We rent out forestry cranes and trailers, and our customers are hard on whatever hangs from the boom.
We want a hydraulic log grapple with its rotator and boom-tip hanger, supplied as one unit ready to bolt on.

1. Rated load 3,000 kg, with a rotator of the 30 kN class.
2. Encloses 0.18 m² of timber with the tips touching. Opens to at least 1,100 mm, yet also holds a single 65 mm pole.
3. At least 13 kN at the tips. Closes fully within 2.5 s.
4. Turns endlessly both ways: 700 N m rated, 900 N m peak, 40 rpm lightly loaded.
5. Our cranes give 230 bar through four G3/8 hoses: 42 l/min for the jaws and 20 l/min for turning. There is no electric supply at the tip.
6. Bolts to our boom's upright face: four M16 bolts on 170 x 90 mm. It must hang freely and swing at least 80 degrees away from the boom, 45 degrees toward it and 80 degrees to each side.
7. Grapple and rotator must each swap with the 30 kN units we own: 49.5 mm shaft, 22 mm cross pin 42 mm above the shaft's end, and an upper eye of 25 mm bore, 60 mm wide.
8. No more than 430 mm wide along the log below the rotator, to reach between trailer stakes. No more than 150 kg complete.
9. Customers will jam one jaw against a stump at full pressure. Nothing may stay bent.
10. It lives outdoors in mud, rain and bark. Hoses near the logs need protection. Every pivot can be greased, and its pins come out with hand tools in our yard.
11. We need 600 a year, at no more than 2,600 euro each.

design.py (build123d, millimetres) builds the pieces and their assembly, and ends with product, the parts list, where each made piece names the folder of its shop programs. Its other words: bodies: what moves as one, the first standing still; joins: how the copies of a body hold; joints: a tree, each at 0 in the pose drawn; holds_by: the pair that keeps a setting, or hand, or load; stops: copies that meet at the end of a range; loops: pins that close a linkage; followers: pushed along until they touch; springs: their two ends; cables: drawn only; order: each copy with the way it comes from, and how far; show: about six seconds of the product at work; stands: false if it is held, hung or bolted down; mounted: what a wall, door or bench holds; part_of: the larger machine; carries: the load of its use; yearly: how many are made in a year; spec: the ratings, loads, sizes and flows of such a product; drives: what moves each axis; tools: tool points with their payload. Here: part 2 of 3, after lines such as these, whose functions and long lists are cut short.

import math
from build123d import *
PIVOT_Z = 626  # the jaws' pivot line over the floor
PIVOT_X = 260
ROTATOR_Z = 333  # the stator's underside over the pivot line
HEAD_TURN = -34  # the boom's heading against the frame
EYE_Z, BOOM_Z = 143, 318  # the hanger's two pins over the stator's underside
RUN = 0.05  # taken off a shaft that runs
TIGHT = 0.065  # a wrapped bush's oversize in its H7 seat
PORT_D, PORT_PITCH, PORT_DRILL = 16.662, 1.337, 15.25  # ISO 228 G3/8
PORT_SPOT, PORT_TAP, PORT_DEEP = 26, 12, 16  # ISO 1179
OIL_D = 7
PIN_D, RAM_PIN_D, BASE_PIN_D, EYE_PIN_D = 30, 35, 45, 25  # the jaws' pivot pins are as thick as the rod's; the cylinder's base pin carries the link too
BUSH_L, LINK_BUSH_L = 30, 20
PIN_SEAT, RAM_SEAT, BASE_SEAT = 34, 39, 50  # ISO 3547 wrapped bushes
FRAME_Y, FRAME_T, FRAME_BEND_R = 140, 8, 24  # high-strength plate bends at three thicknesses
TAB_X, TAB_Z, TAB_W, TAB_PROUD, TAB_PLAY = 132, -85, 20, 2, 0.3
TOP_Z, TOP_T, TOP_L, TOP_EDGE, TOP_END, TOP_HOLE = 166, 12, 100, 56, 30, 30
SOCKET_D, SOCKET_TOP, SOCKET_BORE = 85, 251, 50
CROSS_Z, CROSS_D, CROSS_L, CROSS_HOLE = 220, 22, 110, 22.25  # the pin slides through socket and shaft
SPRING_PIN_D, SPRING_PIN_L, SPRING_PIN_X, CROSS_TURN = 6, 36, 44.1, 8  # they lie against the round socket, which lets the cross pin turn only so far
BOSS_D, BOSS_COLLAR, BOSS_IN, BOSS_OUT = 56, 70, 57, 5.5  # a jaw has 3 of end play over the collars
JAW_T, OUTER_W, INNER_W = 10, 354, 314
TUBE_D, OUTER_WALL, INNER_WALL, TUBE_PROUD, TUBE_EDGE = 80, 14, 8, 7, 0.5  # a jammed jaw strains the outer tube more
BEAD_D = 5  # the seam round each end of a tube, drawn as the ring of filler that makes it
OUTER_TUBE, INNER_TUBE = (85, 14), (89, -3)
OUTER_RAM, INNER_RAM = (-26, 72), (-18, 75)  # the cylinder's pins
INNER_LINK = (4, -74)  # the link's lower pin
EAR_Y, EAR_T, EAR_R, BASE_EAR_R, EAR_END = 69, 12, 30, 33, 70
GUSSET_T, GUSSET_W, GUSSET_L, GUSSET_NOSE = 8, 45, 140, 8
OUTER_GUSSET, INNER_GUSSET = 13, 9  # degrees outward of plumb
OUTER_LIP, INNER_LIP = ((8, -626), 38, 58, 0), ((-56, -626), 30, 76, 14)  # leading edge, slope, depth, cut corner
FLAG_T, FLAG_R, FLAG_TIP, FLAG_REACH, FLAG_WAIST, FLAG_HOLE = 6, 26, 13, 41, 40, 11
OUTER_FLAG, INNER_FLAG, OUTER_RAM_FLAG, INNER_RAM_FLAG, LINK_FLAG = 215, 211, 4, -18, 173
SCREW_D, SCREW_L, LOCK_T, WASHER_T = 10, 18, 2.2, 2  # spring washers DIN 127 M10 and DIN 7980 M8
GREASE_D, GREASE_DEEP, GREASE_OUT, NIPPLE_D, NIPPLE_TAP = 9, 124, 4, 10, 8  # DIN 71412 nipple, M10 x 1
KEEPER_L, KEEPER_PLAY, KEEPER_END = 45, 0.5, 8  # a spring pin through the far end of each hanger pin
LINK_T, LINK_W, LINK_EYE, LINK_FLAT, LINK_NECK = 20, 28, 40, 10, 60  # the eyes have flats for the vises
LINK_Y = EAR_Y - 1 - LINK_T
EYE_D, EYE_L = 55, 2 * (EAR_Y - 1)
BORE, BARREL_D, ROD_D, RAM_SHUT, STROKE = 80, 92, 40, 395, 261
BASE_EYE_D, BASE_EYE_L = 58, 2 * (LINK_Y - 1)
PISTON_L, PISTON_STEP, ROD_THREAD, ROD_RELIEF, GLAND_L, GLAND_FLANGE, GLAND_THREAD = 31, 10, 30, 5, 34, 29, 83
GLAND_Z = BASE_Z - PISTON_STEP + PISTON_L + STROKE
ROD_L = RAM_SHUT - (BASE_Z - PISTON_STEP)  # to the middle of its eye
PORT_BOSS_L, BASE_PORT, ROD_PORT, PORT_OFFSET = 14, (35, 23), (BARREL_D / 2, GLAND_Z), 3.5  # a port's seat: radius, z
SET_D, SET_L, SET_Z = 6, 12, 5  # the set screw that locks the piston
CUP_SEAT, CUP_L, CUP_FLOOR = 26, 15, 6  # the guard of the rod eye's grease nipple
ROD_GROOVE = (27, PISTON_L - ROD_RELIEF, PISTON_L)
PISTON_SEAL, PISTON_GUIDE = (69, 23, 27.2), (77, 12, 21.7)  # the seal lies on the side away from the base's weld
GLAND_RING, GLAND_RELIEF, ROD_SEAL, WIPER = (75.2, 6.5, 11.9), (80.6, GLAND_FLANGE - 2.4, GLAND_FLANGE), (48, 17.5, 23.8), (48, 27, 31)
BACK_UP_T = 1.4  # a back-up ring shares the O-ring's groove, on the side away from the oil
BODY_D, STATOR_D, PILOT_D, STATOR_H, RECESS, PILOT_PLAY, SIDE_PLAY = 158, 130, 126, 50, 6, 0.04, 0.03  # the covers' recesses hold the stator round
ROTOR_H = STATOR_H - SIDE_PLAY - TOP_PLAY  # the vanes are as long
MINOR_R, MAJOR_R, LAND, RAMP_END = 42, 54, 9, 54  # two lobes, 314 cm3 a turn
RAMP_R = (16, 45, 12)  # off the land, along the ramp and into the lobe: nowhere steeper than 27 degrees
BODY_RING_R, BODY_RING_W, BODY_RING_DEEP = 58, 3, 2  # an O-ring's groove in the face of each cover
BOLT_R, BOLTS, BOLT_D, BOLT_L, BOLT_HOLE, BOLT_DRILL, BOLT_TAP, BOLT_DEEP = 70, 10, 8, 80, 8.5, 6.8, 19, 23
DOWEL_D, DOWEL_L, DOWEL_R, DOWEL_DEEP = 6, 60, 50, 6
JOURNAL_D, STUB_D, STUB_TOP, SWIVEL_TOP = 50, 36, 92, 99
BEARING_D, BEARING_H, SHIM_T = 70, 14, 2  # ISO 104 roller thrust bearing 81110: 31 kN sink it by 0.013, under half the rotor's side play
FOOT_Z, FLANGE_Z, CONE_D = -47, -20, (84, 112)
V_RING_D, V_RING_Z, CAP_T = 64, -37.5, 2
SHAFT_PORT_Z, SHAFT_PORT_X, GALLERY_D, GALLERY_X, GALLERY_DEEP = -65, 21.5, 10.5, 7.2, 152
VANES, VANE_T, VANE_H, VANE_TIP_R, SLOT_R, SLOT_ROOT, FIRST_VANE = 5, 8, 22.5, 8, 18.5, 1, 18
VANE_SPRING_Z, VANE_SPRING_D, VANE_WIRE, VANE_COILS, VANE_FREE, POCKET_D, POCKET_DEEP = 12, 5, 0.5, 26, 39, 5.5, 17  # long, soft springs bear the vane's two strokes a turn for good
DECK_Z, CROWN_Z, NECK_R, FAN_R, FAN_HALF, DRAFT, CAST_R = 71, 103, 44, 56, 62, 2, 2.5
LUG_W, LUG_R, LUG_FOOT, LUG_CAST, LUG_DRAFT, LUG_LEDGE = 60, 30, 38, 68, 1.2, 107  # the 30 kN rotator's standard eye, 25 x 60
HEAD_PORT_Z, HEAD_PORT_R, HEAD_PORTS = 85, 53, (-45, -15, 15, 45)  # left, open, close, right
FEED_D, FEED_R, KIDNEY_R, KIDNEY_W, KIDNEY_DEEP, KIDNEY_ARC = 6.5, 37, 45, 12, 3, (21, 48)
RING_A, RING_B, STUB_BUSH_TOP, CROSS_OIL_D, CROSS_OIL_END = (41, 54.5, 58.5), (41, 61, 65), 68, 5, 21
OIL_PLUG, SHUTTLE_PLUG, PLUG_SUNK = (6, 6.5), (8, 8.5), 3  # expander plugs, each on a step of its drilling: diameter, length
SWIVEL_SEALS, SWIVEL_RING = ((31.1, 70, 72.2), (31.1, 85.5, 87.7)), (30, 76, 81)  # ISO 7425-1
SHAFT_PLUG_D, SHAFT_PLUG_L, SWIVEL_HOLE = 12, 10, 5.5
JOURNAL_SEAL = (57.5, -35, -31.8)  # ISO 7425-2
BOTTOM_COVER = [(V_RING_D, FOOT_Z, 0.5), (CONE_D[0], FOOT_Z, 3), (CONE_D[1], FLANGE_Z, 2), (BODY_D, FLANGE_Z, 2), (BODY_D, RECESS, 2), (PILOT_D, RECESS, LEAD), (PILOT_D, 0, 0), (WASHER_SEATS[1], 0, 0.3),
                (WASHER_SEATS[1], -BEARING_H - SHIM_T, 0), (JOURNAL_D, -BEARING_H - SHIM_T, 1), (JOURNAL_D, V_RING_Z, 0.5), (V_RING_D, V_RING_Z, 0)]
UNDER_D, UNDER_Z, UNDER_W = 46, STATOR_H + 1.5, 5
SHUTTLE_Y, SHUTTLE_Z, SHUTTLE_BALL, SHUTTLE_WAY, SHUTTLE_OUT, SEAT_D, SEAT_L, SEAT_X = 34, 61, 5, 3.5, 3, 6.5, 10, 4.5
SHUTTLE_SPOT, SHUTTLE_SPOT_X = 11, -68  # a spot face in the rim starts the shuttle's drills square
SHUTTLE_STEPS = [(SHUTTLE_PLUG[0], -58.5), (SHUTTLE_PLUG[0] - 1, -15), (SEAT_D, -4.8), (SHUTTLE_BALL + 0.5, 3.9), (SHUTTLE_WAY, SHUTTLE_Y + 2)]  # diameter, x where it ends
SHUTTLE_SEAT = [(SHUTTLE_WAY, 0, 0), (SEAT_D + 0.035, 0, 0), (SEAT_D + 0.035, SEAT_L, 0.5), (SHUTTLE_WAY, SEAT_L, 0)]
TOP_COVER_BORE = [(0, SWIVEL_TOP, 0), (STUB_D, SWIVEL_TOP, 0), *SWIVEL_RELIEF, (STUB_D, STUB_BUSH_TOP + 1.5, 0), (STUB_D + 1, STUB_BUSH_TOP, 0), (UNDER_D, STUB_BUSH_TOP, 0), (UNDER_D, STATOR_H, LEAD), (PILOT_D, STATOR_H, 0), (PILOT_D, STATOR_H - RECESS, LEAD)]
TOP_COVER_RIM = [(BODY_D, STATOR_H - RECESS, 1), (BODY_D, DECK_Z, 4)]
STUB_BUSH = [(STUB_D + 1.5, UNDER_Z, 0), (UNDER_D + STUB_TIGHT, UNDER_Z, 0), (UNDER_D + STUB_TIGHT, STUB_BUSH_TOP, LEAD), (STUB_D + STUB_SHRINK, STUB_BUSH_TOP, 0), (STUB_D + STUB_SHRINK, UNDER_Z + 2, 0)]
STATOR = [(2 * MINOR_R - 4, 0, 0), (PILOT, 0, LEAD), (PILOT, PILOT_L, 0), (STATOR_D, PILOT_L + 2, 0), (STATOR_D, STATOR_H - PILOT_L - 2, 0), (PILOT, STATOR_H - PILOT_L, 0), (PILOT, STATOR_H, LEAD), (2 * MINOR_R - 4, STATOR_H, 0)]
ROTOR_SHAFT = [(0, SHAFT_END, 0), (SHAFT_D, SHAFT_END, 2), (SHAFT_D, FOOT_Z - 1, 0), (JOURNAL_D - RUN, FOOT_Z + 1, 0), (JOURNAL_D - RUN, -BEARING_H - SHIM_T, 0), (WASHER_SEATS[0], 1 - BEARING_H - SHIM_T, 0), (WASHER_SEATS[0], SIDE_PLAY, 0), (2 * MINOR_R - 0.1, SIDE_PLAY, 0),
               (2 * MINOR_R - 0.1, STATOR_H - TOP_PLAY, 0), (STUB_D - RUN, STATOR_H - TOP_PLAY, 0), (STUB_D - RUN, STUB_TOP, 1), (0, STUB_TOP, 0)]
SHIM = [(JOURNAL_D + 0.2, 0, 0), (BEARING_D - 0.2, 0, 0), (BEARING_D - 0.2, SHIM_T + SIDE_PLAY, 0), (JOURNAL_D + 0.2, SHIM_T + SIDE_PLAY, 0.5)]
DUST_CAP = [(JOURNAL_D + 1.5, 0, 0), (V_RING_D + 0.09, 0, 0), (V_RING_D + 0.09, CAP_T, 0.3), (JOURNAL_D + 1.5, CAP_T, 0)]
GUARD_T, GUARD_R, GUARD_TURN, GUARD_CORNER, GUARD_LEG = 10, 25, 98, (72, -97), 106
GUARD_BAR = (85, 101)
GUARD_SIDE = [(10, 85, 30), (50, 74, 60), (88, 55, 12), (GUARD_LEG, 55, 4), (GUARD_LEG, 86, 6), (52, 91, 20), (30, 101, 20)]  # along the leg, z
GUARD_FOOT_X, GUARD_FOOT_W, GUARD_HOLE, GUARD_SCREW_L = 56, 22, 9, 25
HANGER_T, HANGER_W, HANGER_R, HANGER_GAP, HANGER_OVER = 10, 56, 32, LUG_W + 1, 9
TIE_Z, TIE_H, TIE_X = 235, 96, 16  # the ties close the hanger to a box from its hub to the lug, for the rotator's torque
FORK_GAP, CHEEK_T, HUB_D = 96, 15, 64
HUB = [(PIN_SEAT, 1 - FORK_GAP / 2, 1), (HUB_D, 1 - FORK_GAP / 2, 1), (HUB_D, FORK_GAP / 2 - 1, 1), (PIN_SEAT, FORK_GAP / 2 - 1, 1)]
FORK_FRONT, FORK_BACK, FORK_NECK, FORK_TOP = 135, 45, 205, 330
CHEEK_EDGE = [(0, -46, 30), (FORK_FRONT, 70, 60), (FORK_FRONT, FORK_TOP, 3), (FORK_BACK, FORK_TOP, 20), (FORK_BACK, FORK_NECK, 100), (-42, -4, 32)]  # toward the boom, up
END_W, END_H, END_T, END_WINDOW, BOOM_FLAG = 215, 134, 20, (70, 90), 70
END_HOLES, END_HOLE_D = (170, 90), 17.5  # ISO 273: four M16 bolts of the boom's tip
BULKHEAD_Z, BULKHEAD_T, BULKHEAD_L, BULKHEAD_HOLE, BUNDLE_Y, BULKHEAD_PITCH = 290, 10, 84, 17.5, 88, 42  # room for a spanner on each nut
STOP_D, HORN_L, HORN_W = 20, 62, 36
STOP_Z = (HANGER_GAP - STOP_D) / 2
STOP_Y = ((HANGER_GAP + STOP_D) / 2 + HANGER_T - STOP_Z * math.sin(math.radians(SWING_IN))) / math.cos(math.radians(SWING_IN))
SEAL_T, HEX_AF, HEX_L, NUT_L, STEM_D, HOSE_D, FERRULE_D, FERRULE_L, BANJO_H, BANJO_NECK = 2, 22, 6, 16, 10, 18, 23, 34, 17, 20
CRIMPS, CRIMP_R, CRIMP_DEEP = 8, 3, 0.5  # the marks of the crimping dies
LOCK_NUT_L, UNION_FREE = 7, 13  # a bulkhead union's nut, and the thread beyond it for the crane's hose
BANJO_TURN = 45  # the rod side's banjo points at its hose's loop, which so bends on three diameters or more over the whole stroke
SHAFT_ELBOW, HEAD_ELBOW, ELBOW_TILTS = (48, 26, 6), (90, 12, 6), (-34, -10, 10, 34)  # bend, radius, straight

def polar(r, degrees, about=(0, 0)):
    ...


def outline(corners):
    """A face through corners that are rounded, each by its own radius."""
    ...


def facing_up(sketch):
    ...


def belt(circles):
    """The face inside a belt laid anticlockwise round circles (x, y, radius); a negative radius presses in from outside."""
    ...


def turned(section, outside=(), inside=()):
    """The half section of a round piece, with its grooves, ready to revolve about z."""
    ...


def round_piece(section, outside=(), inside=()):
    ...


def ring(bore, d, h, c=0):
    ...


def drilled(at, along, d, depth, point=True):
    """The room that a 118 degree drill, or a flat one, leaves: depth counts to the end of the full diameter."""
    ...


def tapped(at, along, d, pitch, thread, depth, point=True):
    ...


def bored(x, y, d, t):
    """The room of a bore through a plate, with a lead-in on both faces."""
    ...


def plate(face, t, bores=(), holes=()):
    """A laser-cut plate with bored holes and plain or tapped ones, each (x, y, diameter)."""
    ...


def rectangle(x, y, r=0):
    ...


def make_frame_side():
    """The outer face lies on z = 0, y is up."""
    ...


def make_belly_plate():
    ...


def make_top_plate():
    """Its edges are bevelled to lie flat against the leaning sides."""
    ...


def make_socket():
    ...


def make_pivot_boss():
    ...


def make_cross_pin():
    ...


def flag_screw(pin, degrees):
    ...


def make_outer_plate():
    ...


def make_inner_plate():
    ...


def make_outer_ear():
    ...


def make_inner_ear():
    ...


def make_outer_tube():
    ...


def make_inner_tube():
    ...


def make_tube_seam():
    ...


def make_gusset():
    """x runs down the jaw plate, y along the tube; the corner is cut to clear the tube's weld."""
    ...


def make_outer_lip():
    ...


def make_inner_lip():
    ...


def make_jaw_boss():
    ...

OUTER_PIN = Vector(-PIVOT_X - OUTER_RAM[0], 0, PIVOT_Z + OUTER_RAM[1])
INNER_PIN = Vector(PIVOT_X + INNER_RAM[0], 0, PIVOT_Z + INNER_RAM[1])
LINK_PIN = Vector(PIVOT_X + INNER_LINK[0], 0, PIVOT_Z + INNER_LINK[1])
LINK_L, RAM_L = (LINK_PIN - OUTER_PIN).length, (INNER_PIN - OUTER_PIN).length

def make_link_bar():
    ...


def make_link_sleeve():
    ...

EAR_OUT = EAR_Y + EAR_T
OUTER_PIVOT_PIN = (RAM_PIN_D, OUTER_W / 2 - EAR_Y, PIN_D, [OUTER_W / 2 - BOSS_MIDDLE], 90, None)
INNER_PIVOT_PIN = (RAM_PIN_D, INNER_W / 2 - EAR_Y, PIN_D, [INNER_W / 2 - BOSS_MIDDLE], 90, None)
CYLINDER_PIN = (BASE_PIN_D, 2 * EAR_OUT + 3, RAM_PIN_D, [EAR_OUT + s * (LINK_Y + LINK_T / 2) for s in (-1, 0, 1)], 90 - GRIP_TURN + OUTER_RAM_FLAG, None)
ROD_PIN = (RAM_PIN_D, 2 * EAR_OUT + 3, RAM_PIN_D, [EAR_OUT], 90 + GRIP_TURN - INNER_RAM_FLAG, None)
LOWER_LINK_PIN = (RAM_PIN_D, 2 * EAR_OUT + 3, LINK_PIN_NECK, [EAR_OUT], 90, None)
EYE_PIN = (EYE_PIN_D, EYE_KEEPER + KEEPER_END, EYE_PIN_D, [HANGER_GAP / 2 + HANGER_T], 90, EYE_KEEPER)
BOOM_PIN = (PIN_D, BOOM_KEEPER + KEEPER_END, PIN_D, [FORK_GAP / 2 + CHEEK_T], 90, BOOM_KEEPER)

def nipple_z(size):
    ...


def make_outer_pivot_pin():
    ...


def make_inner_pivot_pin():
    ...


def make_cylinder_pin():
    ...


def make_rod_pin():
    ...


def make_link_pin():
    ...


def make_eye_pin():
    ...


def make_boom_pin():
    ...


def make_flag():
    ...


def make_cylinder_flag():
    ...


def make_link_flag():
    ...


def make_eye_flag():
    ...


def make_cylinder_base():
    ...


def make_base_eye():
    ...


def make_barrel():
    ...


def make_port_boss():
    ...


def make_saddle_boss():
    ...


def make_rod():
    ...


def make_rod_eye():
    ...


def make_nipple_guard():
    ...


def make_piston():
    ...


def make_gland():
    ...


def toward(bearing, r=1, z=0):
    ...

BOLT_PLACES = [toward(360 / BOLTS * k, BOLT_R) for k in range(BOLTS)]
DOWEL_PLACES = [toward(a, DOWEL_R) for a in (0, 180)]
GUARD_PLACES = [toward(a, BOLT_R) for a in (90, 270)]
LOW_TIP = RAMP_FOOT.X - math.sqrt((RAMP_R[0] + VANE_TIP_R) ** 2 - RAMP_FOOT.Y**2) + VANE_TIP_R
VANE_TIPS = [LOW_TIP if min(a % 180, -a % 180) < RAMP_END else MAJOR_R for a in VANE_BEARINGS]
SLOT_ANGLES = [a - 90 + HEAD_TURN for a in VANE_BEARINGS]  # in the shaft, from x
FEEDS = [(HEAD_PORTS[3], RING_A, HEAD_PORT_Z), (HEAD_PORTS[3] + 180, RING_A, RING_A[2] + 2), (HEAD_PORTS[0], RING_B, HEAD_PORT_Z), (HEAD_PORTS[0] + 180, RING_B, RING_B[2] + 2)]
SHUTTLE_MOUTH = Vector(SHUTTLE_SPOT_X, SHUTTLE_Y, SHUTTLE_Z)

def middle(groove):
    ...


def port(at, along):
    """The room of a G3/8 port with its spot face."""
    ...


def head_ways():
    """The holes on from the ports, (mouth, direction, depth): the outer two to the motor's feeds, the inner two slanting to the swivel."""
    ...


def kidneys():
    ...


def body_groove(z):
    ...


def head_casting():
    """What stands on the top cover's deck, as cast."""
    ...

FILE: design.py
def make_top_cover():
    head = head_casting()
    with BuildPart() as piece:
        revolve(turned([(0, STATOR_H - RECESS, 0), *TOP_COVER_RIM, (0, DECK_Z, 0)]), Axis.Z)
        add(head)
        with Locations(*((0, s * (LUG_W / 2 + 5), LUG_LEDGE) for s in (1, -1))):
            Box(2 * LUG_FOOT, 10, EYE_Z, align=(Align.CENTER, Align.CENTER, Align.MIN), mode=Mode.SUBTRACT)
        revolve(turned([*TOP_COVER_BORE, (PILOT_D + 4, STATOR_H - RECESS, 0), (PILOT_D + 4, 0, 0), (0, 0, 0)][::-1]), Axis.Z, mode=Mode.SUBTRACT)
        extrude(body_groove(STATOR_H), BODY_RING_DEEP, dir=(0, 0, 1), mode=Mode.SUBTRACT)
        extrude(kidneys().moved(Pos(0, 0, STATOR_H)), KIDNEY_DEEP, dir=(0, 0, 1), mode=Mode.SUBTRACT)
        add(bored(0, 0, EYE_PIN_D, LUG_W).moved(Pos(0, LUG_W / 2, EYE_Z) * Rot(90, 0, 0)), mode=Mode.SUBTRACT)
        add([port(toward(a, HEAD_PORT_R, HEAD_PORT_Z), -toward(a)) for a in HEAD_PORTS], mode=Mode.SUBTRACT)
        add([drilled(mouth, way, OIL_D, depth) for mouth, way, depth in head_ways()], mode=Mode.SUBTRACT)
        add([drilled(toward(a, FEED_R, STATOR_H), (0, 0, 1), FEED_D, top - STATOR_H) for a, _, top in FEEDS], mode=Mode.SUBTRACT)
        for a, groove, _ in FEEDS:
            mouth = toward(a, BODY_D / 2, middle(groove))
            add([drilled(mouth, -toward(a), OIL_PLUG[0], PLUG_SUNK + OIL_PLUG[1]), drilled(mouth, -toward(a), CROSS_OIL_D, BODY_D / 2 - CROSS_OIL_END)], mode=Mode.SUBTRACT)
        add(drilled(SHUTTLE_MOUTH, (-1, 0, 0), SHUTTLE_SPOT, BODY_D / 2 + SHUTTLE_SPOT_X, False), mode=Mode.SUBTRACT)
        for d, end in SHUTTLE_STEPS:
            add(drilled(SHUTTLE_MOUTH, (1, 0, 0), d, end - SHUTTLE_MOUTH.X), mode=Mode.SUBTRACT)
        add(drilled((0, SHUTTLE_Y, STATOR_H), (0, 0, 1), SHUTTLE_OUT, SHUTTLE_Z - STATOR_H), mode=Mode.SUBTRACT)
        with BuildSketch(Plane.XY.offset(STATOR_H)):
            SlotCenterPoint((0, (SHUTTLE_Y + UNDER_D / 2) / 2), (0, SHUTTLE_Y), UNDER_W)
        extrude(amount=UNDER_Z - STATOR_H, mode=Mode.SUBTRACT)
        add([tapped((p.X, p.Y, STATOR_H - RECESS), (0, 0, 1), BOLT_D, BOLT_D - BOLT_DRILL, BOLT_TAP, BOLT_DEEP) for p in BOLT_PLACES], mode=Mode.SUBTRACT)
        add([drilled((p.X, p.Y, STATOR_H - RECESS), (0, 0, 1), BOLT_D, DECK_Z) for p in GUARD_PLACES], mode=Mode.SUBTRACT)
        add([drilled((p.X, p.Y, STATOR_H), (0, 0, 1), DOWEL_D, DOWEL_DEEP, False) for p in DOWEL_PLACES], mode=Mode.SUBTRACT)
    return piece.part


def make_bottom_cover():
    with BuildPart() as piece:
        revolve(turned(BOTTOM_COVER, inside=[JOURNAL_SEAL]), Axis.Z)
        extrude(body_groove(0), BODY_RING_DEEP, dir=(0, 0, -1), mode=Mode.SUBTRACT)
        with Locations(*BOLT_PLACES):
            Cylinder(BOLT_HOLE / 2, -2 * FOOT_Z, mode=Mode.SUBTRACT)
        for p in DOWEL_PLACES:
            add(drilled(p, (0, 0, -1), DOWEL_D, DOWEL_DEEP, False), mode=Mode.SUBTRACT)
    return piece.part


def make_stub_bush():
    return round_piece(STUB_BUSH, [RING_A, RING_B])


def cam_bore(land=MINOR_R, half=LAND):
    """Two lands that the rotor seals on and two lobes that the vanes sweep, joined by ramps of three arcs."""
    foot, slope, crest = RAMP_R
    with BuildSketch() as sketch:
        with BuildLine():
            for turn in (0, 180):
                CenterArc((0, 0), land, turn - 90 - half, 2 * half)
                CenterArc((0, 0), MAJOR_R, turn - 90 + RAMP_END, 180 - 2 * RAMP_END)
                for s in (1, -1):
                    a, c = toward(turn + s * half, land + foot), toward(turn + s * RAMP_END, MAJOR_R - crest)
                    span = (c - a).length
                    corner = math.acos(((slope + foot) ** 2 + span**2 - (slope - crest) ** 2) / (2 * (slope + foot) * span))
                    b = a + (c - a).normalized().rotate(Axis.Z, s * math.degrees(corner)) * (slope + foot)
                    low, high = b + (a - b).normalized() * slope, b + (c - b).normalized() * slope
                    TangentArc(toward(turn + s * half, land), low, tangent=toward(turn + s * (half + 90)))
                    ThreePointArc(low, b + (low + high - 2 * b).normalized() * slope, high)
                    TangentArc(toward(turn + s * RAMP_END, MAJOR_R), high, tangent=toward(turn + s * (RAMP_END - 90)))
        make_face()
    return facing_up(sketch.sketch)


def make_stator():
    with BuildPart() as piece:
        revolve(turned(STATOR), Axis.Z)
        extrude(cam_bore(), STATOR_H, dir=(0, 0, 1), mode=Mode.SUBTRACT)
        with Locations(*(p + Vector(0, 0, STATOR_H) for p in DOWEL_PLACES)):
            Hole(DOWEL_D / 2)
    return piece.part


def vane_slot():
    """The room of a slot toward +x, its root rounded for the quench."""
    with BuildPart() as room:
        with BuildSketch(Plane((SLOT_R, 0, STATOR_H / 2), x_dir=(0, 0, 1), z_dir=(1, 0, 0))):
            SlotCenterToCenter(STATOR_H, VANE_T)
        extrude(amount=MINOR_R)
        fillet(room.edges().group_by(Axis.X)[0], SLOT_ROOT)
    return room.part


def make_rotor_shaft():
    slot = vane_slot()
    with BuildPart() as piece:
        revolve(turned(ROTOR_SHAFT, [*SWIVEL_SEALS, SWIVEL_RING]), Axis.Z)
        with PolarLocations(0, VANES, SLOT_ANGLES[0]):
            add(slot, mode=Mode.SUBTRACT)
        with Locations((0, 0, CROSS_Z - ROTATOR_Z)):
            Cylinder(CROSS_HOLE / 2, SOCKET_D, rotation=(0, 90, 0), mode=Mode.SUBTRACT)
        for s in (1, -1):
            add(port((s * SHAFT_PORT_X, 0, SHAFT_PORT_Z), (-s, 0, 0)), mode=Mode.SUBTRACT)
            add(drilled((s * GALLERY_X, 0, STUB_TOP), (0, 0, -1), GALLERY_D, GALLERY_DEEP), mode=Mode.SUBTRACT)
        add(drilled((GALLERY_X, 0, STUB_TOP), (0, 0, -1), SHAFT_PLUG_D, SHAFT_PLUG_L + 2, False), mode=Mode.SUBTRACT)
        add(drilled((STUB_D / 2, 0, middle(SWIVEL_RING)), (-1, 0, 0), SWIVEL_HOLE, STUB_D / 2 - GALLERY_X - 1), mode=Mode.SUBTRACT)
    return piece.part


def vane_face():
    """The tip is at the origin, the back toward -x."""
    y = VANE_T / 2 - SIDE_PLAY
    x = math.sqrt(VANE_TIP_R**2 - y**2) - VANE_TIP_R
    with BuildSketch() as sketch:
        with BuildLine():
            Polyline((x, y), (-VANE_H, y), (-VANE_H, -y), (x, -y))
            ThreePointArc((x, -y), (0, 0), (x, y))
        make_face()
    return facing_up(sketch.sketch)


def make_vane():
    with BuildPart() as piece:
        extrude(vane_face(), ROTOR_H / 2, both=True)
        for z in (-VANE_SPRING_Z, VANE_SPRING_Z):
            add(drilled((-VANE_H, 0, z), (1, 0, 0), POCKET_D, POCKET_DEEP, False), mode=Mode.SUBTRACT)
    return piece.part


def spring_length(tip):
    return tip - VANE_H + POCKET_DEEP - SLOT_R


def make_vane_spring_in():
    return ring(VANE_SPRING_D - 2 * VANE_WIRE, VANE_SPRING_D, spring_length(LOW_TIP))


def make_vane_spring_out():
    return ring(VANE_SPRING_D - 2 * VANE_WIRE, VANE_SPRING_D, spring_length(MAJOR_R))


def make_shuttle_seat():
    return round_piece(SHUTTLE_SEAT)


def make_shim():
    """Ground to suit after a trial assembly with the body screws tight, so that the rotor runs just free of both covers."""
    return round_piece(SHIM)


def make_dust_cap():
    return round_piece(DUST_CAP)


def guard_leg(side):
    """The inner face of the guard's leg: x runs back along it from the bend, y is up."""
    x, y = polar(GUARD_R, GUARD_TURN - 90, GUARD_CORNER)
    dx, dy = polar(1, GUARD_TURN)
    return Plane((side * x, y, 0), x_dir=(side * dx, dy, 0), z_dir=(dy, -side * dx, 0))


def make_guard_hoop():
    (x, y), (low, high) = GUARD_CORNER, GUARD_BAR
    leg = outline([(0, low, 0), *GUARD_SIDE, (0, high, 0)])
    with BuildPart() as piece:
        with Locations((0, y - GUARD_R - GUARD_T / 2, (low + high) / 2)):
            Box(2 * x, GUARD_T, high - low)
        for s in (1, -1):
            with BuildSketch(Plane.YZ.offset(s * x)) as bar:
                with Locations((y - GUARD_R - GUARD_T / 2, (low + high) / 2)):
                    Rectangle(GUARD_T, high - low)
            revolve(axis=Axis((s * x, y, 0), (0, 0, s)), revolution_arc=GUARD_TURN)
            extrude(leg.moved(guard_leg(s).location), GUARD_T, dir=guard_leg(s).z_dir * s)
    return piece.part


def make_guard_foot():
    leg, h = guard_leg(1), GUARD_FOOT_W / 2
    at = lambda y: leg.origin.X + (y - leg.origin.Y) * leg.x_dir.X / leg.x_dir.Y
    return plate(outline([(GUARD_FOOT_X, -h, 5), (at(-h), -h, 0), (at(h), h, 0), (GUARD_FOOT_X, h, 5)]), GUARD_T, holes=[(BOLT_R, 0, GUARD_HOLE)])


# ---- Hanger and boom tip fork
EYE_BORE, EYE_SCREW = (0, 0, EYE_PIN_D), flag_screw((0, 0), 90)
CHEEK_HOLES = [(0, 0, PIN_D)], [flag_screw((0, 0), BOOM_FLAG)]
BULKHEAD_PORTS = [(i * BULKHEAD_PITCH / 2, j * BULKHEAD_PITCH / 2) for i, j in ((-1, 1), (-1, -1), (1, -1), (1, 1))]


def hanger_face():
    x, top = HANGER_W / 2 - 4, BOOM_Z - EYE_Z + HANGER_OVER - 4
    return belt([(0, 0, HANGER_R), (x, top, 4), (-x, top, 4)])


def horn_face():
    x, pin_z = HANGER_W / 2, BOOM_Z - EYE_Z
    return belt([(0, 0, HANGER_R), (x - 20, pin_z + HANGER_OVER, 20), *((s * (HORN_W / 2 - 4), pin_z + HORN_L - 4, 4) for s in (1, -1)), (20 - x, pin_z + HANGER_OVER, 20)])


def make_hanger_plate():
    return plate(hanger_face(), HANGER_T, [EYE_BORE])


def make_horn_plate():
    """The hanger's back plate."""
    return plate(horn_face(), HANGER_T, [EYE_BORE], [EYE_SCREW])


def make_stop_bar():
    with BuildPart() as piece:
        Cylinder(STOP_D / 2, FORK_GAP)
    return piece.part


def make_hanger_tie():
    return plate(rectangle(TIE_H, HANGER_GAP, 1), HANGER_T)


def make_hanger_hub():
    with BuildPart() as piece:
        revolve(turned(HUB), Axis.Z)
        Box(2 * HUB_D, HANGER_GAP, 2 * FORK_GAP, mode=Mode.INTERSECT)
    return piece.part


def make_fork_cheek():
    return plate(outline(CHEEK_EDGE), CHEEK_T, *CHEEK_HOLES)

def make_fork_end():
    with BuildPart() as piece:
        with BuildSketch():
            RectangleRounded(END_W, END_H, 15)
            RectangleRounded(*END_WINDOW, 20, mode=Mode.SUBTRACT)
            with GridLocations(*END_HOLES, 2, 2):
                Circle(END_HOLE_D / 2, mode=Mode.SUBTRACT)
        extrude(amount=END_T)
    return piece.part


def make_bulkhead():
    return plate(rectangle(FORK_GAP, BULKHEAD_L, 2), BULKHEAD_T, holes=[(x, y, BULKHEAD_HOLE) for x, y in BULKHEAD_PORTS])


# ---- Bought pieces
def hexagon(af, z, h, c=1):
    """A hexagon with chamfered corners."""
    with BuildPart() as piece:
        with BuildSketch(Plane.XY.offset(z)):
            RegularPolygon(af / 2, 6, major_radius=False)
        extrude(amount=h)
        revolve(turned([(0, z, 0), (af - 0.2, z, 0), (af * 1.17, z + c, 0), (af * 1.17, z + h - c, 0), (af - 0.2, z + h, 0), (0, z + h, 0)]), Axis.Z, mode=Mode.INTERSECT)
    return piece.part


def make_hex_screw():
    with BuildPart() as piece:
        revolve(turned([(0, -SCREW_L, 0), (SCREW_D, -SCREW_L, 0.6), (SCREW_D, 0, 0), (0, 0, 0)]), Axis.Z)
        add(hexagon(16, 0, 6.4))
    return piece.part


def cap_screw(length):
    with BuildPart() as piece:
        revolve(turned([(0, -length, 0), (BOLT_D, -length, 0.6), (BOLT_D, 0, 0), (13, 0, 0), (13, BOLT_D, 0.8), (0, BOLT_D, 0)]), Axis.Z)
        with BuildSketch(Plane.XY.offset(BOLT_D)):
            RegularPolygon(3, 6, major_radius=False)
        extrude(amount=-4.4, mode=Mode.SUBTRACT)
    return piece.part


def plug(d, length):
    with BuildPart() as piece:
        revolve(turned([(0, -length, 0), (d, -length, 0.5), (d, 0, 0), (0, 0, 0)]), Axis.Z)
        with BuildSketch():
            RegularPolygon(d / 4, 6, major_radius=False)
        extrude(amount=-length / 2, mode=Mode.SUBTRACT)
    return piece.part


def expander(d, length):
    """A serrated sleeve, spread by the ball that is pressed into it; z = 0 is its outer end."""
    with BuildPart() as piece:
        revolve(turned([(0, -length, 0), (d + 0.04, -length, 0.3), (d + 0.04, 0, 0), (0.7 * d, 0, 0), (0.7 * d, -0.3 * d, 0), (0, -0.3 * d, 0)]), Axis.Z)
        with Locations((0, 0, -0.45 * d)):
            Sphere(0.4 * d)
    return piece.part


def make_grease_nipple():
    with BuildPart() as piece:
        revolve(turned([(2, -5.5, 0), (NIPPLE_D, -5.5, 0.5), (NIPPLE_D, 0, 0), (4.8, 0, 0), (4.8, 5.5, 0), (6.5, 6.5, 0), (6.5, 8, 0), (4, 9.5, 0), (0, 9.5, 0), (0, 6, 0), (2, 6, 0)]), Axis.Z)
        add(hexagon(11, 0, 3, 0.4))
    return piece.part


def bush(d, seat, length):
    return ring(d, seat + TIGHT, length, 0.5)


def o_ring(bore, cord):
    """As it sits, stretched a little."""
    with BuildPart() as piece:
        Torus((bore + cord) / 2, cord / 2)
    return piece.part


def lip_seal(groove, rod):
    """A U-cup, its lips toward -z."""
    d, h = groove[0], groove[2] - groove[1] - 0.5
    return round_piece([(rod - 0.9, 0, 0), (rod + 2, 0, 0), ((rod + d) / 2, h / 2, 0), (d - 2, 0, 0), (d + 0.9, 0, 0), (d, h, 0), (rod, h, 0)])


def glide_seal(bore, d, groove):
    """A PTFE ring and the O-ring that presses it, as one; it lies in the middle of its groove."""
    return ring(bore, d, groove[2] - groove[1] - 0.4, 0.5).moved(Pos(0, 0, groove[1] + 0.2))


def make_wiper():
    d, h = WIPER[0], WIPER[2] - WIPER[1]
    return round_piece([(ROD_D + 1, 0, 0), (d + 0.4, 0, 0), (d + 0.4, h, 0), (43.8, h, 0), (43.8, h + 3, 0), (ROD_D - 0.8, h + 4.5, 0), (ROD_D + 1, h, 0)])


def make_v_ring():
    d = JOURNAL_D - 1.5
    return round_piece([(d, -7, 0), (d + 10, -7, 0), (d + 10, -4, 0), (d + 5, -3, 0), (d + 12, -0.4, 0), (d + 11, 0.3, 0), (d, -2, 0)])


def make_housing_washer():
    """The thrust bearing's fixed half, with its roller cage."""
    d = JOURNAL_D + 2
    return round_piece([(d, 0, 0), (BEARING_D, 0, 0.6), (BEARING_D, 4, 0), (BEARING_D - 4, 4, 0), (BEARING_D - 4, BEARING_H - 4, 0), (d + 2, BEARING_H - 4, 0), (d + 2, 4, 0), (d, 4, 0)])


PORT_ENGAGED = PORT_TAP - 2
NUT_Z, NUT_THREAD = SEAL_T + HEX_L + 1, 9  # a swivel nut's face over the port's seat


def make_adapter():
    """z = 0 is the port's seat; the bonded seal lies between it and the hexagon."""
    top = NUT_Z + NUT_THREAD
    with BuildPart() as piece:
        revolve(turned([(0, -PORT_ENGAGED, 0), (PORT_D, -PORT_ENGAGED, 1), (PORT_D, top, 1), (0, top, 0)]), Axis.Z)
        add(hexagon(HEX_AF, SEAL_T, HEX_L))
        Cylinder(4, 4 * top, mode=Mode.SUBTRACT)
    return piece.part


UNION_END = BULKHEAD_T + LOCK_NUT_L + UNION_FREE


def make_bulkhead_union():
    """z = 0 is the plate's underside; the long end passes through the plate, toward -z."""
    top = HEX_L + 1 + NUT_THREAD
    with BuildPart() as piece:
        revolve(turned([(8, -UNION_END, 0), (PORT_D, -UNION_END, 1), (PORT_D, top, 1), (8, top, 0)]), Axis.Z)
        add(hexagon(HEX_AF, 0, HEX_L))
        Cylinder(4, 4 * top, mode=Mode.SUBTRACT)
    return piece.part


def make_union_nut():
    with BuildPart() as piece:
        add(hexagon(HEX_AF, 0, LOCK_NUT_L))
        Cylinder(PORT_D / 2, 4 * LOCK_NUT_L, mode=Mode.SUBTRACT)
    return piece.part


def ferrule_place(bend, radius, straight):
    """Where a hose end's ferrule begins, z along the hose; the stem bends toward +x."""
    return Pos(radius, 0, NUT_L + 1) * Rot(0, bend, 0) * Pos(-radius, 0, straight)


def ferrule():
    with BuildPart() as piece:
        revolve(turned([(OIL_D, 0, 0), (FERRULE_D, 0, 1.5), (FERRULE_D, FERRULE_L, 0.5), (HOSE_D, FERRULE_L, 0), (HOSE_D, FERRULE_L - 10, 0), (OIL_D, FERRULE_L - 10, 0)]), Axis.Z)
        with BuildSketch(Plane.XY.offset(4)):
            with PolarLocations(FERRULE_D / 2 + CRIMP_R - CRIMP_DEEP, CRIMPS, 180 / CRIMPS):
                Circle(CRIMP_R)
        extrude(amount=FERRULE_L, mode=Mode.SUBTRACT)
    return piece.part


def hose_end(bend, radius, straight):
    with BuildPart() as piece:
        add(hexagon(HEX_AF, 0, NUT_L, 1.5))
        Cylinder(PORT_D / 2, 2 * NUT_THREAD, mode=Mode.SUBTRACT)
        Cylinder(OIL_D / 2, 4 * NUT_L, mode=Mode.SUBTRACT)
        add(ring(OIL_D, STEM_D, 1).moved(Pos(0, 0, NUT_L)))
        if bend:
            with BuildSketch(Plane.XY.offset(NUT_L + 1)):
                Circle(STEM_D / 2)
                Circle(OIL_D / 2, mode=Mode.SUBTRACT)
            revolve(axis=Axis((radius, 0, NUT_L + 1), (0, 1, 0)), revolution_arc=bend)
        add(ring(OIL_D, STEM_D, straight).moved(ferrule_place(bend, radius, 0)))
        add(ferrule().moved(ferrule_place(bend, radius, straight)))
    return piece.part


BANJO_FERRULE = Pos(BANJO_NECK, 0, BANJO_H / 2) * Rot(0, 90, 0)
BANJO_STACK = BANJO_H + 2 * SEAL_T


def make_banjo():
    with BuildPart() as piece:
        revolve(turned([(0, 0, 0), (27, 0, 2), (27, BANJO_H, 2), (0, BANJO_H, 0)]), Axis.Z)
        add(drilled((0, 0, BANJO_H / 2), (1, 0, 0), 12, BANJO_NECK, False))
        add(ferrule().moved(BANJO_FERRULE))
        Cylinder(PORT_D / 2 + 0.15, 4 * BANJO_H, mode=Mode.SUBTRACT)
        add(drilled((0, 0, 4), (0, 0, 1), 22, BANJO_H - 8, False), mode=Mode.SUBTRACT)
        add(drilled((0, 0, BANJO_H / 2), (1, 0, 0), OIL_D, BANJO_NECK + 1, False), mode=Mode.SUBTRACT)
    return piece.part


def make_banjo_bolt():
    length = BANJO_STACK + PORT_TAP
    with BuildPart() as piece:
        revolve(turned([(0, -length, 0), (PORT_D, -length, 1), (PORT_D, 0, 0), (0, 0, 0)]), Axis.Z)
        add(hexagon(HEX_AF, 0, 8))
        add(drilled((0, 0, -length), (0, 0, 1), 9, length - 6), mode=Mode.SUBTRACT)
        with Locations((0, 0, -BANJO_STACK / 2)):
            Cylinder(OIL_D / 2, 2 * PORT_D, rotation=(0, 90, 0), mode=Mode.SUBTRACT)
    return piece.part


# ---- Places
FLIP = Rot(180, 0, 0)
FRAME = Pos(0, 0, PIVOT_Z)
SHAFT = FRAME * Pos(0, 0, ROTATOR_Z)
HEAD = SHAFT * Rot(0, 0, HEAD_TURN)
BOOM = HEAD * Pos(0, 0, BOOM_Z)
OUTER = FRAME * Pos(-PIVOT_X, 0, 0) * Rot(0, 0, 180) * Rot(90, 0, 0)
INNER = FRAME * Pos(PIVOT_X, 0, 0) * Rot(90, 0, 0)
RAM_WAY = (INNER_PIN - OUTER_PIN).normalized()
RAM = Plane(OUTER_PIN, x_dir=RAM_WAY.cross(Vector(0, 1, 0)), z_dir=RAM_WAY).location
RAM_ROD = RAM * Pos(0, 0, RAM_L - ROD_L)
ROD_NIPPLE = RAM_ROD * Pos(CUP_SEAT, 0, ROD_L) * Rot(0, 90, 0)
RAM_GLAND = RAM * Pos(0, 0, GLAND_Z)
LINK = Plane(OUTER_PIN, x_dir=LINK_PIN - OUTER_PIN, z_dir=(0, -1, 0)).location
CHEEK = BOOM * Plane((0, 0, 0), x_dir=(0, -1, 0), z_dir=(-1, 0, 0)).location
HANGER = HEAD * Pos(0, 0, EYE_Z) * Rot(90, 0, 0)
ACROSS = Rot(90, 0, 0)


def flagged(base, at, z, degrees):
    """A pin whose flag lies on the face at z, on the outside."""
    return base * Pos(*at, z) * Rot(0, 0, degrees) * (FLIP if z < 0 else Pos())


def pair(base, inside, t):
    """Two plates of thickness t, each that far from the middle."""
    return [base * Pos(0, 0, inside), base * Pos(0, 0, -inside - t)]


def bushes(base, length, inset=1):
    """A bush just inside each end of a sleeve that lies about the base's origin."""
    return pair(base, length / 2 - inset - BUSH_L, BUSH_L)


def gussets(jaw, tube, lean, width):
    root = jaw * Pos(*tube) * Rot(0, 0, lean - 90) * Pos(TUBE_D / 2, 0)
    return [root * Rot(-s * 90, 0, 0) * Pos(0, JAW_T - width / 2, -GUSSET_T / 2) for s in (1, -1)]


def lip_place(jaw, size):
    return jaw * Pos(*size[0]) * Rot(0, 0, size[1]) * Rot(-90, 0, 0)


def radial(base, bearing, r, z):
    """z points outward, x up."""
    return base * Plane(toward(bearing, r, z), x_dir=(0, 0, 1), z_dir=toward(bearing)).location


PINS = [  # name, size, place
    *(("Outer pivot pin", OUTER_PIVOT_PIN, flagged(OUTER, (0, 0), s * OUTER_W / 2, OUTER_FLAG)) for s in (-1, 1)),
    *(("Inner pivot pin", INNER_PIVOT_PIN, flagged(INNER, (0, 0), s * INNER_W / 2, INNER_FLAG)) for s in (1, -1)),
    ("Boom pin", BOOM_PIN, flagged(CHEEK, (0, 0), -FORK_GAP / 2 - CHEEK_T, BOOM_FLAG)),
    ("Cylinder pin", CYLINDER_PIN, flagged(OUTER, OUTER_RAM, -EAR_OUT, OUTER_RAM_FLAG)),
    ("Rod pin", ROD_PIN, flagged(INNER, INNER_RAM, EAR_OUT, INNER_RAM_FLAG)),
    ("Link pin", LOWER_LINK_PIN, flagged(INNER, INNER_LINK, EAR_OUT, LINK_FLAG)),
    ("Eye pin", EYE_PIN, flagged(HANGER, (0, 0), -HANGER_GAP / 2 - HANGER_T, 90)),
]
PIN_PLACES = [place for _, _, place in PINS]
FAR_NIPPLE = PIN_PLACES[5] * Pos(0, 0, -CYLINDER_PIN[1]) * FLIP  # it feeds the far link bar's bush
KEEPERS = [place * Pos(0, 0, -size[5]) * ACROSS for _, size, place in PINS if size[5]]
SEAMS = [jaw * Pos(*tube, s * (w + BEAD_D) / 2) for jaw, tube, w in ((OUTER, OUTER_TUBE, OUTER_W), (INNER, INNER_TUBE, INNER_W)) for s in (1, -1)]
SIDES = [FRAME * Rot(0, 0, a) * Plane((0, -FRAME_Y, 0), x_dir=(-1, 0, 0), z_dir=(0, 1, 0)).location for a in (0, 180)]
BOSSES = [FRAME * Pos(x, s * FRAME_Y, 0) * Rot(-s * 90, 0, 0) for s in (-1, 1) for x in (-PIVOT_X, PIVOT_X)]
BUSHES = [*(p for boss in BOSSES for p in bushes(boss * Pos(0, 0, (BOSS_OUT - BOSS_IN) / 2), BOSS_IN + BOSS_OUT, 0.25)), *bushes(BOOM * Rot(0, 90, 0), FORK_GAP - 2)]
BASE_BUSHES = bushes(RAM * ACROSS, BASE_EYE_L)
RAM_BUSHES = [*bushes(LINK * Pos(LINK_L, 0, 0), EYE_L), *bushes(RAM * Pos(0, 0, RAM_L) * ACROSS, EYE_L)]
VANE_PLACES = [SHAFT * Rot(0, 0, a) * Pos(0, 0, STATOR_H / 2) for a in SLOT_ANGLES]
SPRINGS = [(k, VANE_PLACES[k] * Pos(SLOT_R, 0, z) * Rot(0, 90, 0)) for k in range(VANES) for z in (-VANE_SPRING_Z, VANE_SPRING_Z)]
SHUTTLE = HEAD * Pos(0, SHUTTLE_Y, SHUTTLE_Z) * Rot(0, 90, 0)
PLUGS = [*(radial(HEAD, a, BODY_D / 2 - PLUG_SUNK, middle(g)) for a, g, _ in FEEDS), SHUTTLE * Pos(0, 0, SHUTTLE_STEPS[0][1] - SHUTTLE_PLUG[1]) * FLIP]
RAM_PORTS = [RAM * Pos(r, 0, z) * Rot(0, 90, 0) * Rot(0, 0, turn) for (r, z), turn in ((BASE_PORT, 180), (ROD_PORT, 0))]  # x along the barrel, toward its middle
BANJOS = [p * Pos(0, 0, PORT_BOSS_L + SEAL_T) * Rot(0, 0, turn) for p, turn in zip(RAM_PORTS, (0, BANJO_TURN))]  # x along the hose
PORTS = [*(radial(HEAD, a, HEAD_PORT_R, HEAD_PORT_Z) for a in HEAD_PORTS), *(radial(SHAFT, a, SHAFT_PORT_X, SHAFT_PORT_Z) for a in (-90, 90))]
UNIONS = [BOOM * Pos(x, y - BUNDLE_Y, BULKHEAD_Z) * FLIP for x, y in BULKHEAD_PORTS]
HEAD_ENDS = [p * Pos(0, 0, NUT_Z) * Rot(0, 0, tilt) for p, tilt in zip(PORTS, ELBOW_TILTS)]
SHAFT_ENDS = [p * Pos(0, 0, NUT_Z) * Rot(0, 0, 180) for p in PORTS[4:6]]
BOOM_ENDS = [p * Pos(0, 0, HEX_L + 1) for p in UNIONS]
STRAIGHT = (0, 0, 2)

if __name__ == "__main__":
    frame_side, pivot_boss, spring_pin = make_frame_side(), make_pivot_boss(), ring(SPRING_PIN_D - 2.4, SPRING_PIN_D + 0.04, SPRING_PIN_L, 0.4)
    outer_plate, inner_plate, outer_ear, inner_ear, gusset, jaw_boss = make_outer_plate(), make_inner_plate(), make_outer_ear(), make_inner_ear(), make_gusset(), make_jaw_boss()
    outer_pivot_pin, inner_pivot_pin, tube_seam, pin_flag, cylinder_flag = make_outer_pivot_pin(), make_inner_pivot_pin(), make_tube_seam(), make_flag(), make_cylinder_flag()
    link_bar, vane, spring_in, spring_out = make_link_bar(), make_vane(), make_vane_spring_in(), make_vane_spring_out()
    guard_foot, hanger_tie, fork_cheek = make_guard_foot(), make_hanger_tie(), make_fork_cheek()
    union, union_nut, keeper = make_bulkhead_union(), make_union_nut(), ring(SPRING_PIN_D - 2.4, SPRING_PIN_D + 0.04, KEEPER_L, 0.4)
    hex_screw, washer, nipple, body_screw, guard_screw, guard_washer = make_hex_screw(), ring(10.2, 18.1, LOCK_T), make_grease_nipple(), cap_screw(BOLT_L), cap_screw(GUARD_SCREW_L), ring(8.1, 12.7, WASHER_T)
    pin_bush, ram_bush, base_bush, link_bush = bush(PIN_D, PIN_SEAT, BUSH_L), bush(RAM_PIN_D, RAM_SEAT, BUSH_L), bush(BASE_PIN_D, BASE_SEAT, BUSH_L), bush(BASE_PIN_D, BASE_SEAT, LINK_BUSH_L)
    body_ring, swivel_ring, oil_plug = o_ring(2 * BODY_RING_R - 2.5, 2.5), glide_seal(SWIVEL_SEALS[0][0] - 0.5, STUB_D + 0.2, SWIVEL_SEALS[0]), expander(*OIL_PLUG)
    dowel = round_piece([(0, 0, 0), (DOWEL_D, 0, 0.6), (DOWEL_D, DOWEL_L, 0.6), (0, DOWEL_L, 0)])
    adapter, bonded_seal, banjo, banjo_bolt = make_adapter(), ring(17.3, 23.8, SEAL_T), make_banjo(), make_banjo_bolt()
    head_end, shaft_end, boom_end = hose_end(*HEAD_ELBOW), hose_end(*SHAFT_ELBOW), hose_end(*STRAIGHT)
    assembly = Compound(children=[
        *[p * fork_cheek for p in pair(CHEEK, FORK_GAP / 2, CHEEK_T)],  # Fork cheek
        BOOM * Pos(0, -FORK_FRONT, FORK_TOP + 5 - END_H / 2) * ACROSS * make_fork_end(),  # Fork end-1
        BOOM * Pos(0, -BUNDLE_Y, BULKHEAD_Z) * make_bulkhead(),  # Bulkhead-1
        *[p * union for p in UNIONS],  # Bulkhead union
        *[p * FLIP * Pos(0, 0, BULKHEAD_T) * union_nut for p in UNIONS],  # Union nut
        CHEEK * Pos(STOP_Y, STOP_Z) * make_stop_bar(),  # Stop bar-1
        HANGER * Pos(0, 0, HANGER_GAP / 2) * make_hanger_plate(),  # Hanger plate-1
        HANGER * Pos(0, 0, -HANGER_GAP / 2 - HANGER_T) * make_horn_plate(),  # Horn plate-1
        *[p * hanger_tie for p in pair(HEAD * Pos(0, 0, TIE_Z) * Rot(0, 90, 0), TIE_X - HANGER_T / 2, HANGER_T)],  # Hanger tie
        BOOM * Rot(0, 90, 0) * make_hanger_hub(),  # Hanger hub-1
        HEAD * make_top_cover(),  # Top cover-1
        HEAD * make_stub_bush(),  # Stub bush-1
        HEAD * make_stator(),  # Stator-1
        HEAD * make_bottom_cover(),  # Bottom cover-1
        SHAFT * make_rotor_shaft(),  # Rotor shaft-1
        *[p * Pos(tip, 0, 0) * vane for p, tip in zip(VANE_PLACES, VANE_TIPS)],  # Vane
        *[p * spring_in for k, p in SPRINGS if VANE_TIPS[k] == LOW_TIP],  # Vane spring in
        *[p * spring_out for k, p in SPRINGS if VANE_TIPS[k] == MAJOR_R],  # Vane spring out
        SHAFT * Pos(0, 0, -SHIM_T) * make_shim(),  # Shim-1
        SHAFT * Pos(0, 0, -SHIM_T - 4) * ring(JOURNAL_D, BEARING_D - 0.2, 4, 0.6),  # Bearing shaft washer-1
        HEAD * Pos(0, 0, -SHIM_T - BEARING_H) * make_housing_washer(),  # Bearing housing washer-1
        HEAD * glide_seal(JOURNAL_D - 0.3, JOURNAL_SEAL[0] + 0.8, JOURNAL_SEAL),  # Journal seal-1
        SHAFT * Pos(0, 0, V_RING_Z) * make_v_ring(),  # V-ring-1
        HEAD * Pos(0, 0, FOOT_Z) * make_dust_cap(),  # Dust cap-1
        *[HEAD * Pos(0, 0, z) * body_ring for z in (-BODY_RING_DEEP / 2, STATOR_H + BODY_RING_DEEP / 2)],  # Body ring
        *[SHAFT * Pos(0, 0, g[1] - SWIVEL_SEALS[0][1]) * swivel_ring for g in SWIVEL_SEALS],  # Swivel ring
        *[HEAD * Pos(p.X, p.Y, (STATOR_H - DOWEL_L) / 2) * dowel for p in DOWEL_PLACES],  # Dowel
        *[HEAD * Pos(p.X, p.Y, FLANGE_Z) * FLIP * body_screw for p in BOLT_PLACES],  # Body screw
        *[p * oil_plug for p in PLUGS[:4]],  # Oil plug
        PLUGS[4] * expander(*SHUTTLE_PLUG),  # Shuttle plug-1
        SHUTTLE * Sphere(SHUTTLE_BALL / 2),  # Shuttle ball-1
        SHUTTLE * Pos(0, 0, -SEAT_X - SEAT_L) * make_shuttle_seat(),  # Shuttle seat-1
        SHAFT * Pos(GALLERY_X, 0, STUB_TOP) * plug(SHAFT_PLUG_D, SHAFT_PLUG_L),  # Shaft plug-1
        HEAD * make_guard_hoop(),  # Guard hoop-1
        *[HEAD * p * guard_foot for p in (Pos(0, 0, DECK_Z), Pos(0, 0, DECK_Z + GUARD_T) * Rot(0, 180, 0))],  # Guard foot
        *[HEAD * Pos(p.X, p.Y, DECK_Z + GUARD_T) * guard_washer for p in GUARD_PLACES],  # Guard washer
        *[HEAD * Pos(p.X, p.Y, DECK_Z + GUARD_T + WASHER_T) * guard_screw for p in GUARD_PLACES],  # Guard screw
        *[p * frame_side for p in SIDES],  # Frame side
        FRAME * Pos(0, 0, TAB_Z - FRAME_T / 2) * make_belly_plate(),  # Belly plate-1
        FRAME * Pos(0, 0, TOP_Z) * make_top_plate(),  # Top plate-1
        FRAME * Pos(0, 0, TOP_Z + TOP_T) * make_socket(),  # Socket-1
        *[p * pivot_boss for p in BOSSES],  # Pivot boss
        FRAME * Pos(0, 0, CROSS_Z) * Rot(0, 90, 0) * make_cross_pin(),  # Cross pin-1
        *[FRAME * Pos(x, SPRING_PIN_L / 2, CROSS_Z) * ACROSS * spring_pin for x in (-SPRING_PIN_X, SPRING_PIN_X)],  # Spring pin
        *[p * outer_plate for p in pair(OUTER, OUTER_W / 2 - JAW_T, JAW_T)],  # Outer plate
        *[p * outer_ear for p in pair(OUTER, EAR_Y, EAR_T)],  # Outer ear
        *[p * jaw_boss for p in (OUTER * Pos(0, 0, INNER_W / 2 - JAW_T), OUTER * FLIP * Pos(0, 0, INNER_W / 2 - JAW_T))],  # Jaw boss
        OUTER * Pos(*OUTER_TUBE) * make_outer_tube(),  # Outer tube-1
        lip_place(OUTER, OUTER_LIP) * make_outer_lip(),  # Outer lip-1
        *[p * inner_plate for p in pair(INNER, INNER_W / 2 - JAW_T, JAW_T)],  # Inner plate
        *[p * inner_ear for p in pair(INNER, EAR_Y, EAR_T)],  # Inner ear
        INNER * Pos(*INNER_TUBE) * make_inner_tube(),  # Inner tube-1
        lip_place(INNER, INNER_LIP) * make_inner_lip(),  # Inner lip-1
        *[p * gusset for p in (*gussets(OUTER, OUTER_TUBE, OUTER_GUSSET, OUTER_W), *gussets(INNER, INNER_TUBE, INNER_GUSSET, INNER_W))],  # Gusset
        *[p * tube_seam for p in SEAMS],  # Tube seam
        *[p * link_bar for p in pair(LINK, LINK_Y, LINK_T)],  # Link bar
        LINK * Pos(LINK_L, 0, 0) * make_link_sleeve(),  # Link sleeve-1
        *[p * link_bush for p in pair(LINK, LINK_Y, LINK_BUSH_L)],  # Link bush
        RAM * make_cylinder_base(),  # Cylinder base-1
        RAM * ACROSS * make_base_eye(),  # Base eye-1
        RAM * make_barrel(),  # Barrel-1
        RAM_PORTS[0] * make_port_boss(),  # Port boss-1
        RAM_PORTS[1] * make_saddle_boss(),  # Saddle boss-1
        RAM_GLAND * make_gland(),  # Gland-1
        RAM_GLAND * Pos(0, 0, middle(GLAND_RING) - BACK_UP_T / 2) * o_ring(GLAND_RING[0] - 0.6, 3),  # Gland ring-1
        RAM_GLAND * Pos(0, 0, GLAND_RING[2] - BACK_UP_T) * ring(GLAND_RING[0], BORE, BACK_UP_T),  # Back-up ring-1
        RAM_GLAND * Pos(0, 0, ROD_SEAL[1] + 0.5) * lip_seal(ROD_SEAL, ROD_D),  # Rod seal-1
        RAM_GLAND * Pos(0, 0, WIPER[1]) * make_wiper(),  # Wiper-1
        RAM_ROD * make_rod(),  # Rod-1
        RAM_ROD * Pos(0, 0, ROD_L) * ACROSS * make_rod_eye(),  # Rod eye-1
        ROD_NIPPLE * make_nipple_guard(),  # Nipple guard-1
        RAM_ROD * make_piston(),  # Piston-1
        RAM_ROD * Pos(ROD_THREAD / 2 + SET_L, 0, SET_Z) * Rot(0, 90, 0) * plug(SET_D, SET_L),  # Set screw-1
        RAM_ROD * Pos(0, 0, middle(ROD_GROOVE)) * o_ring(26.5, 3),  # Piston ring-1
        RAM_ROD * Pos(0, 0, PISTON_SEAL[1] + 0.3) * ring(PISTON_SEAL[0] - 0.6, BORE + 0.8, 3.6, 1.2),  # Piston seal-1
        RAM_ROD * Pos(0, 0, PISTON_GUIDE[1] + 0.1) * ring(PISTON_GUIDE[0], BORE - RUN, 9.5),  # Guide ring-1
        *[p * pin_bush for p in BUSHES[8:]],  # Bush
        *[p * ram_bush for p in (*RAM_BUSHES, *BUSHES[:8])],  # Cylinder bush
        *[p * base_bush for p in BASE_BUSHES],  # Base bush
        *[p * outer_pivot_pin for p in PIN_PLACES[0:2]],  # Outer pivot pin
        *[p * inner_pivot_pin for p in PIN_PLACES[2:4]],  # Inner pivot pin
        PIN_PLACES[4] * make_boom_pin(),  # Boom pin-1
        PIN_PLACES[5] * make_cylinder_pin(),  # Cylinder pin-1
        PIN_PLACES[6] * make_rod_pin(),  # Rod pin-1
        PIN_PLACES[7] * make_link_pin(),  # Link pin-1
        PIN_PLACES[8] * make_eye_pin(),  # Eye pin-1
        *[p * Pos(0, 0, -KEEPER_L / 2) * keeper for p in KEEPERS],  # Keeper
        *[p * pin_flag for p in PIN_PLACES[0:5]],  # Flag
        *[p * cylinder_flag for p in PIN_PLACES[5:7]],  # Cylinder flag
        PIN_PLACES[7] * make_link_flag(),  # Link flag-1
        PIN_PLACES[8] * make_eye_flag(),  # Eye flag-1
        *[p * Pos(FLAG_REACH, 0, FLAG_T) * washer for p in PIN_PLACES],  # Flag washer

        *[p * Pos(FLAG_REACH, 0, FLAG_T + LOCK_T) * hex_screw for p in PIN_PLACES],  # Flag screw
        *[p * nipple for p in (*(p * Pos(0, 0, nipple_z(size)) for _, size, p in PINS), ROD_NIPPLE * Pos(0, 0, CUP_FLOOR), FAR_NIPPLE)],  # Grease nipple
        *[p * adapter for p in PORTS],  # Adapter
        *[p * bonded_seal for p in (*PORTS, *(b * Pos(0, 0, z) for b in BANJOS for z in (-SEAL_T, BANJO_H)))],  # Bonded seal
        *[p * head_end for p in HEAD_ENDS],  # Hose end 90
        *[p * shaft_end for p in SHAFT_ENDS],  # Hose end 45
        *[p * boom_end for p in BOOM_ENDS],  # Hose end straight
        *[p * banjo for p in BANJOS],  # Banjo
        *[p * Pos(0, 0, BANJO_H + SEAL_T) * banjo_bolt for p in BANJOS],  # Banjo bolt
    ])

# ---- The product
def copies(name, *numbers):
    return [f"{name}-{k}" for k in numbers or (1,)]


def upto(name, last, first=1):
    return copies(name, *range(first, last + 1))


def point(place, x=0, y=0, z=0):
    return [round(v, 4) for v in (place * Pos(x, y, z)).position]


def way(place, x=0, y=0, z=1):
    return [round(v, 6) for v in (place * Pos(x, y, z)).position - place.position]


def thread(male, d, pitch, z0, z1):
    return {"male": male, "d": d, "pitch": pitch, "from": [0, 0, z0], "to": [0, 0, z1]}


def made(material, finish, *names, **more):
    return {n: {"folder": n.lower().replace(" ", "_"), "material": material, "finish": finish, **more} for n in names}


def bought(name, material="steel", finish="zinc steel", **more):
    return {"bought": name, "material": material, "finish": finish, **more}


def put(names, place=None, travel=60, axis=(0, 0, 1), **more):
    """A step of the order: the copies come in from the given axis of a place."""
    names = [names] if isinstance(names, str) else names
    return {"put": names, **({"from": way(place, *axis), "travel": travel} if place else {}), **more}


def group(name, *steps):
    return {"group": name, "steps": list(steps)}


S355, ALLOY, IRON, WEAR = "structural steel S355", "alloy steel 42CrMo4", "ductile iron", "wear steel 450 HB"
STRONG = WEAR
RED, GREY, BLACK, ZINC = "#d80a18 paint", "#474d55 paint", "#101216 paint", "zinc steel"
NBR, BRONZE = {"material": "rubber NBR", "finish": "black rubber"}, {"material": "phosphor bronze", "finish": "bronze"}
PU = {"material": "TPU", "finish": "blue plastic"}
UP, DOWN, WORLD = (0, 0, 1), (0, 0, -1), Pos()
PIN_COPIES = [*upto("Outer pivot pin", 2), *upto("Inner pivot pin", 2), "Boom pin-1", "Cylinder pin-1", "Rod pin-1", "Link pin-1", "Eye pin-1"]
FLAG_COPIES = [*upto("Flag", 5), *upto("Cylinder flag", 2), "Link flag-1", "Eye flag-1"]
SPRING_COPIES = {n: (f"Vane spring {kind}-{i + 1}") for kind, tip in (("in", LOW_TIP), ("out", MAJOR_R)) for i, n in enumerate(n for n, (k, _) in enumerate(SPRINGS) if VANE_TIPS[k] == tip)}
FRAME_COPIES = [*upto("Frame side", 2), "Belly plate-1", "Top plate-1", "Socket-1", *upto("Pivot boss", 4), *upto("Cylinder bush", 12, 5)]
PRESSURE, PUSH, PULL = 230, 115000, 86000  # bar; N on the full bore and on the rod's side


def pin_set(*indices):
    return [c for k in indices for c in (PIN_COPIES[k], FLAG_COPIES[k], f"Flag washer-{k + 1}", f"Flag screw-{k + 1}", f"Grease nipple-{k + 1}")]


def port_set(*numbers):
    return copies("Adapter", *numbers) + copies("Bonded seal", *numbers)


def fit_pin(k, *first, **more):
    place, name = PIN_PLACES[k], PIN_COPIES[k] + " with flag"
    return [group(name, put(PIN_COPIES[k]), put(FLAG_COPIES[k], place, 20), put(f"Grease nipple-{k + 1}", place, 25), *first),
            put("@" + name, place, PINS[k][1][1] + 130, **more), put(f"Flag washer-{k + 1}", place, 20), put(f"Flag screw-{k + 1}", place, 30)]


def fit_adapter(k):
    return [put(f"Bonded seal-{k + 1}", PORTS[k], 30), put(f"Adapter-{k + 1}", PORTS[k], 30)]


def fit_banjo(k):
    """Through the frame's open shoulders; the rod side's is then swung to its heading."""
    swing = {"turn": {"at": point(BANJOS[k]), "axis": way(BANJOS[k]), "angle": -BANJO_TURN}} if k else {}
    return [put(f"Bonded seal-{7 + 2 * k}", BANJOS[k], 120), put(f"Banjo-{k + 1}", path=[way(BANJOS[k], z=4), way(RAM_PORTS[k], -160, 0, 0)], **swing),
            put(f"Bonded seal-{8 + 2 * k}", BANJOS[k], 100), put(f"Banjo bolt-{k + 1}", BANJOS[k], 130)]
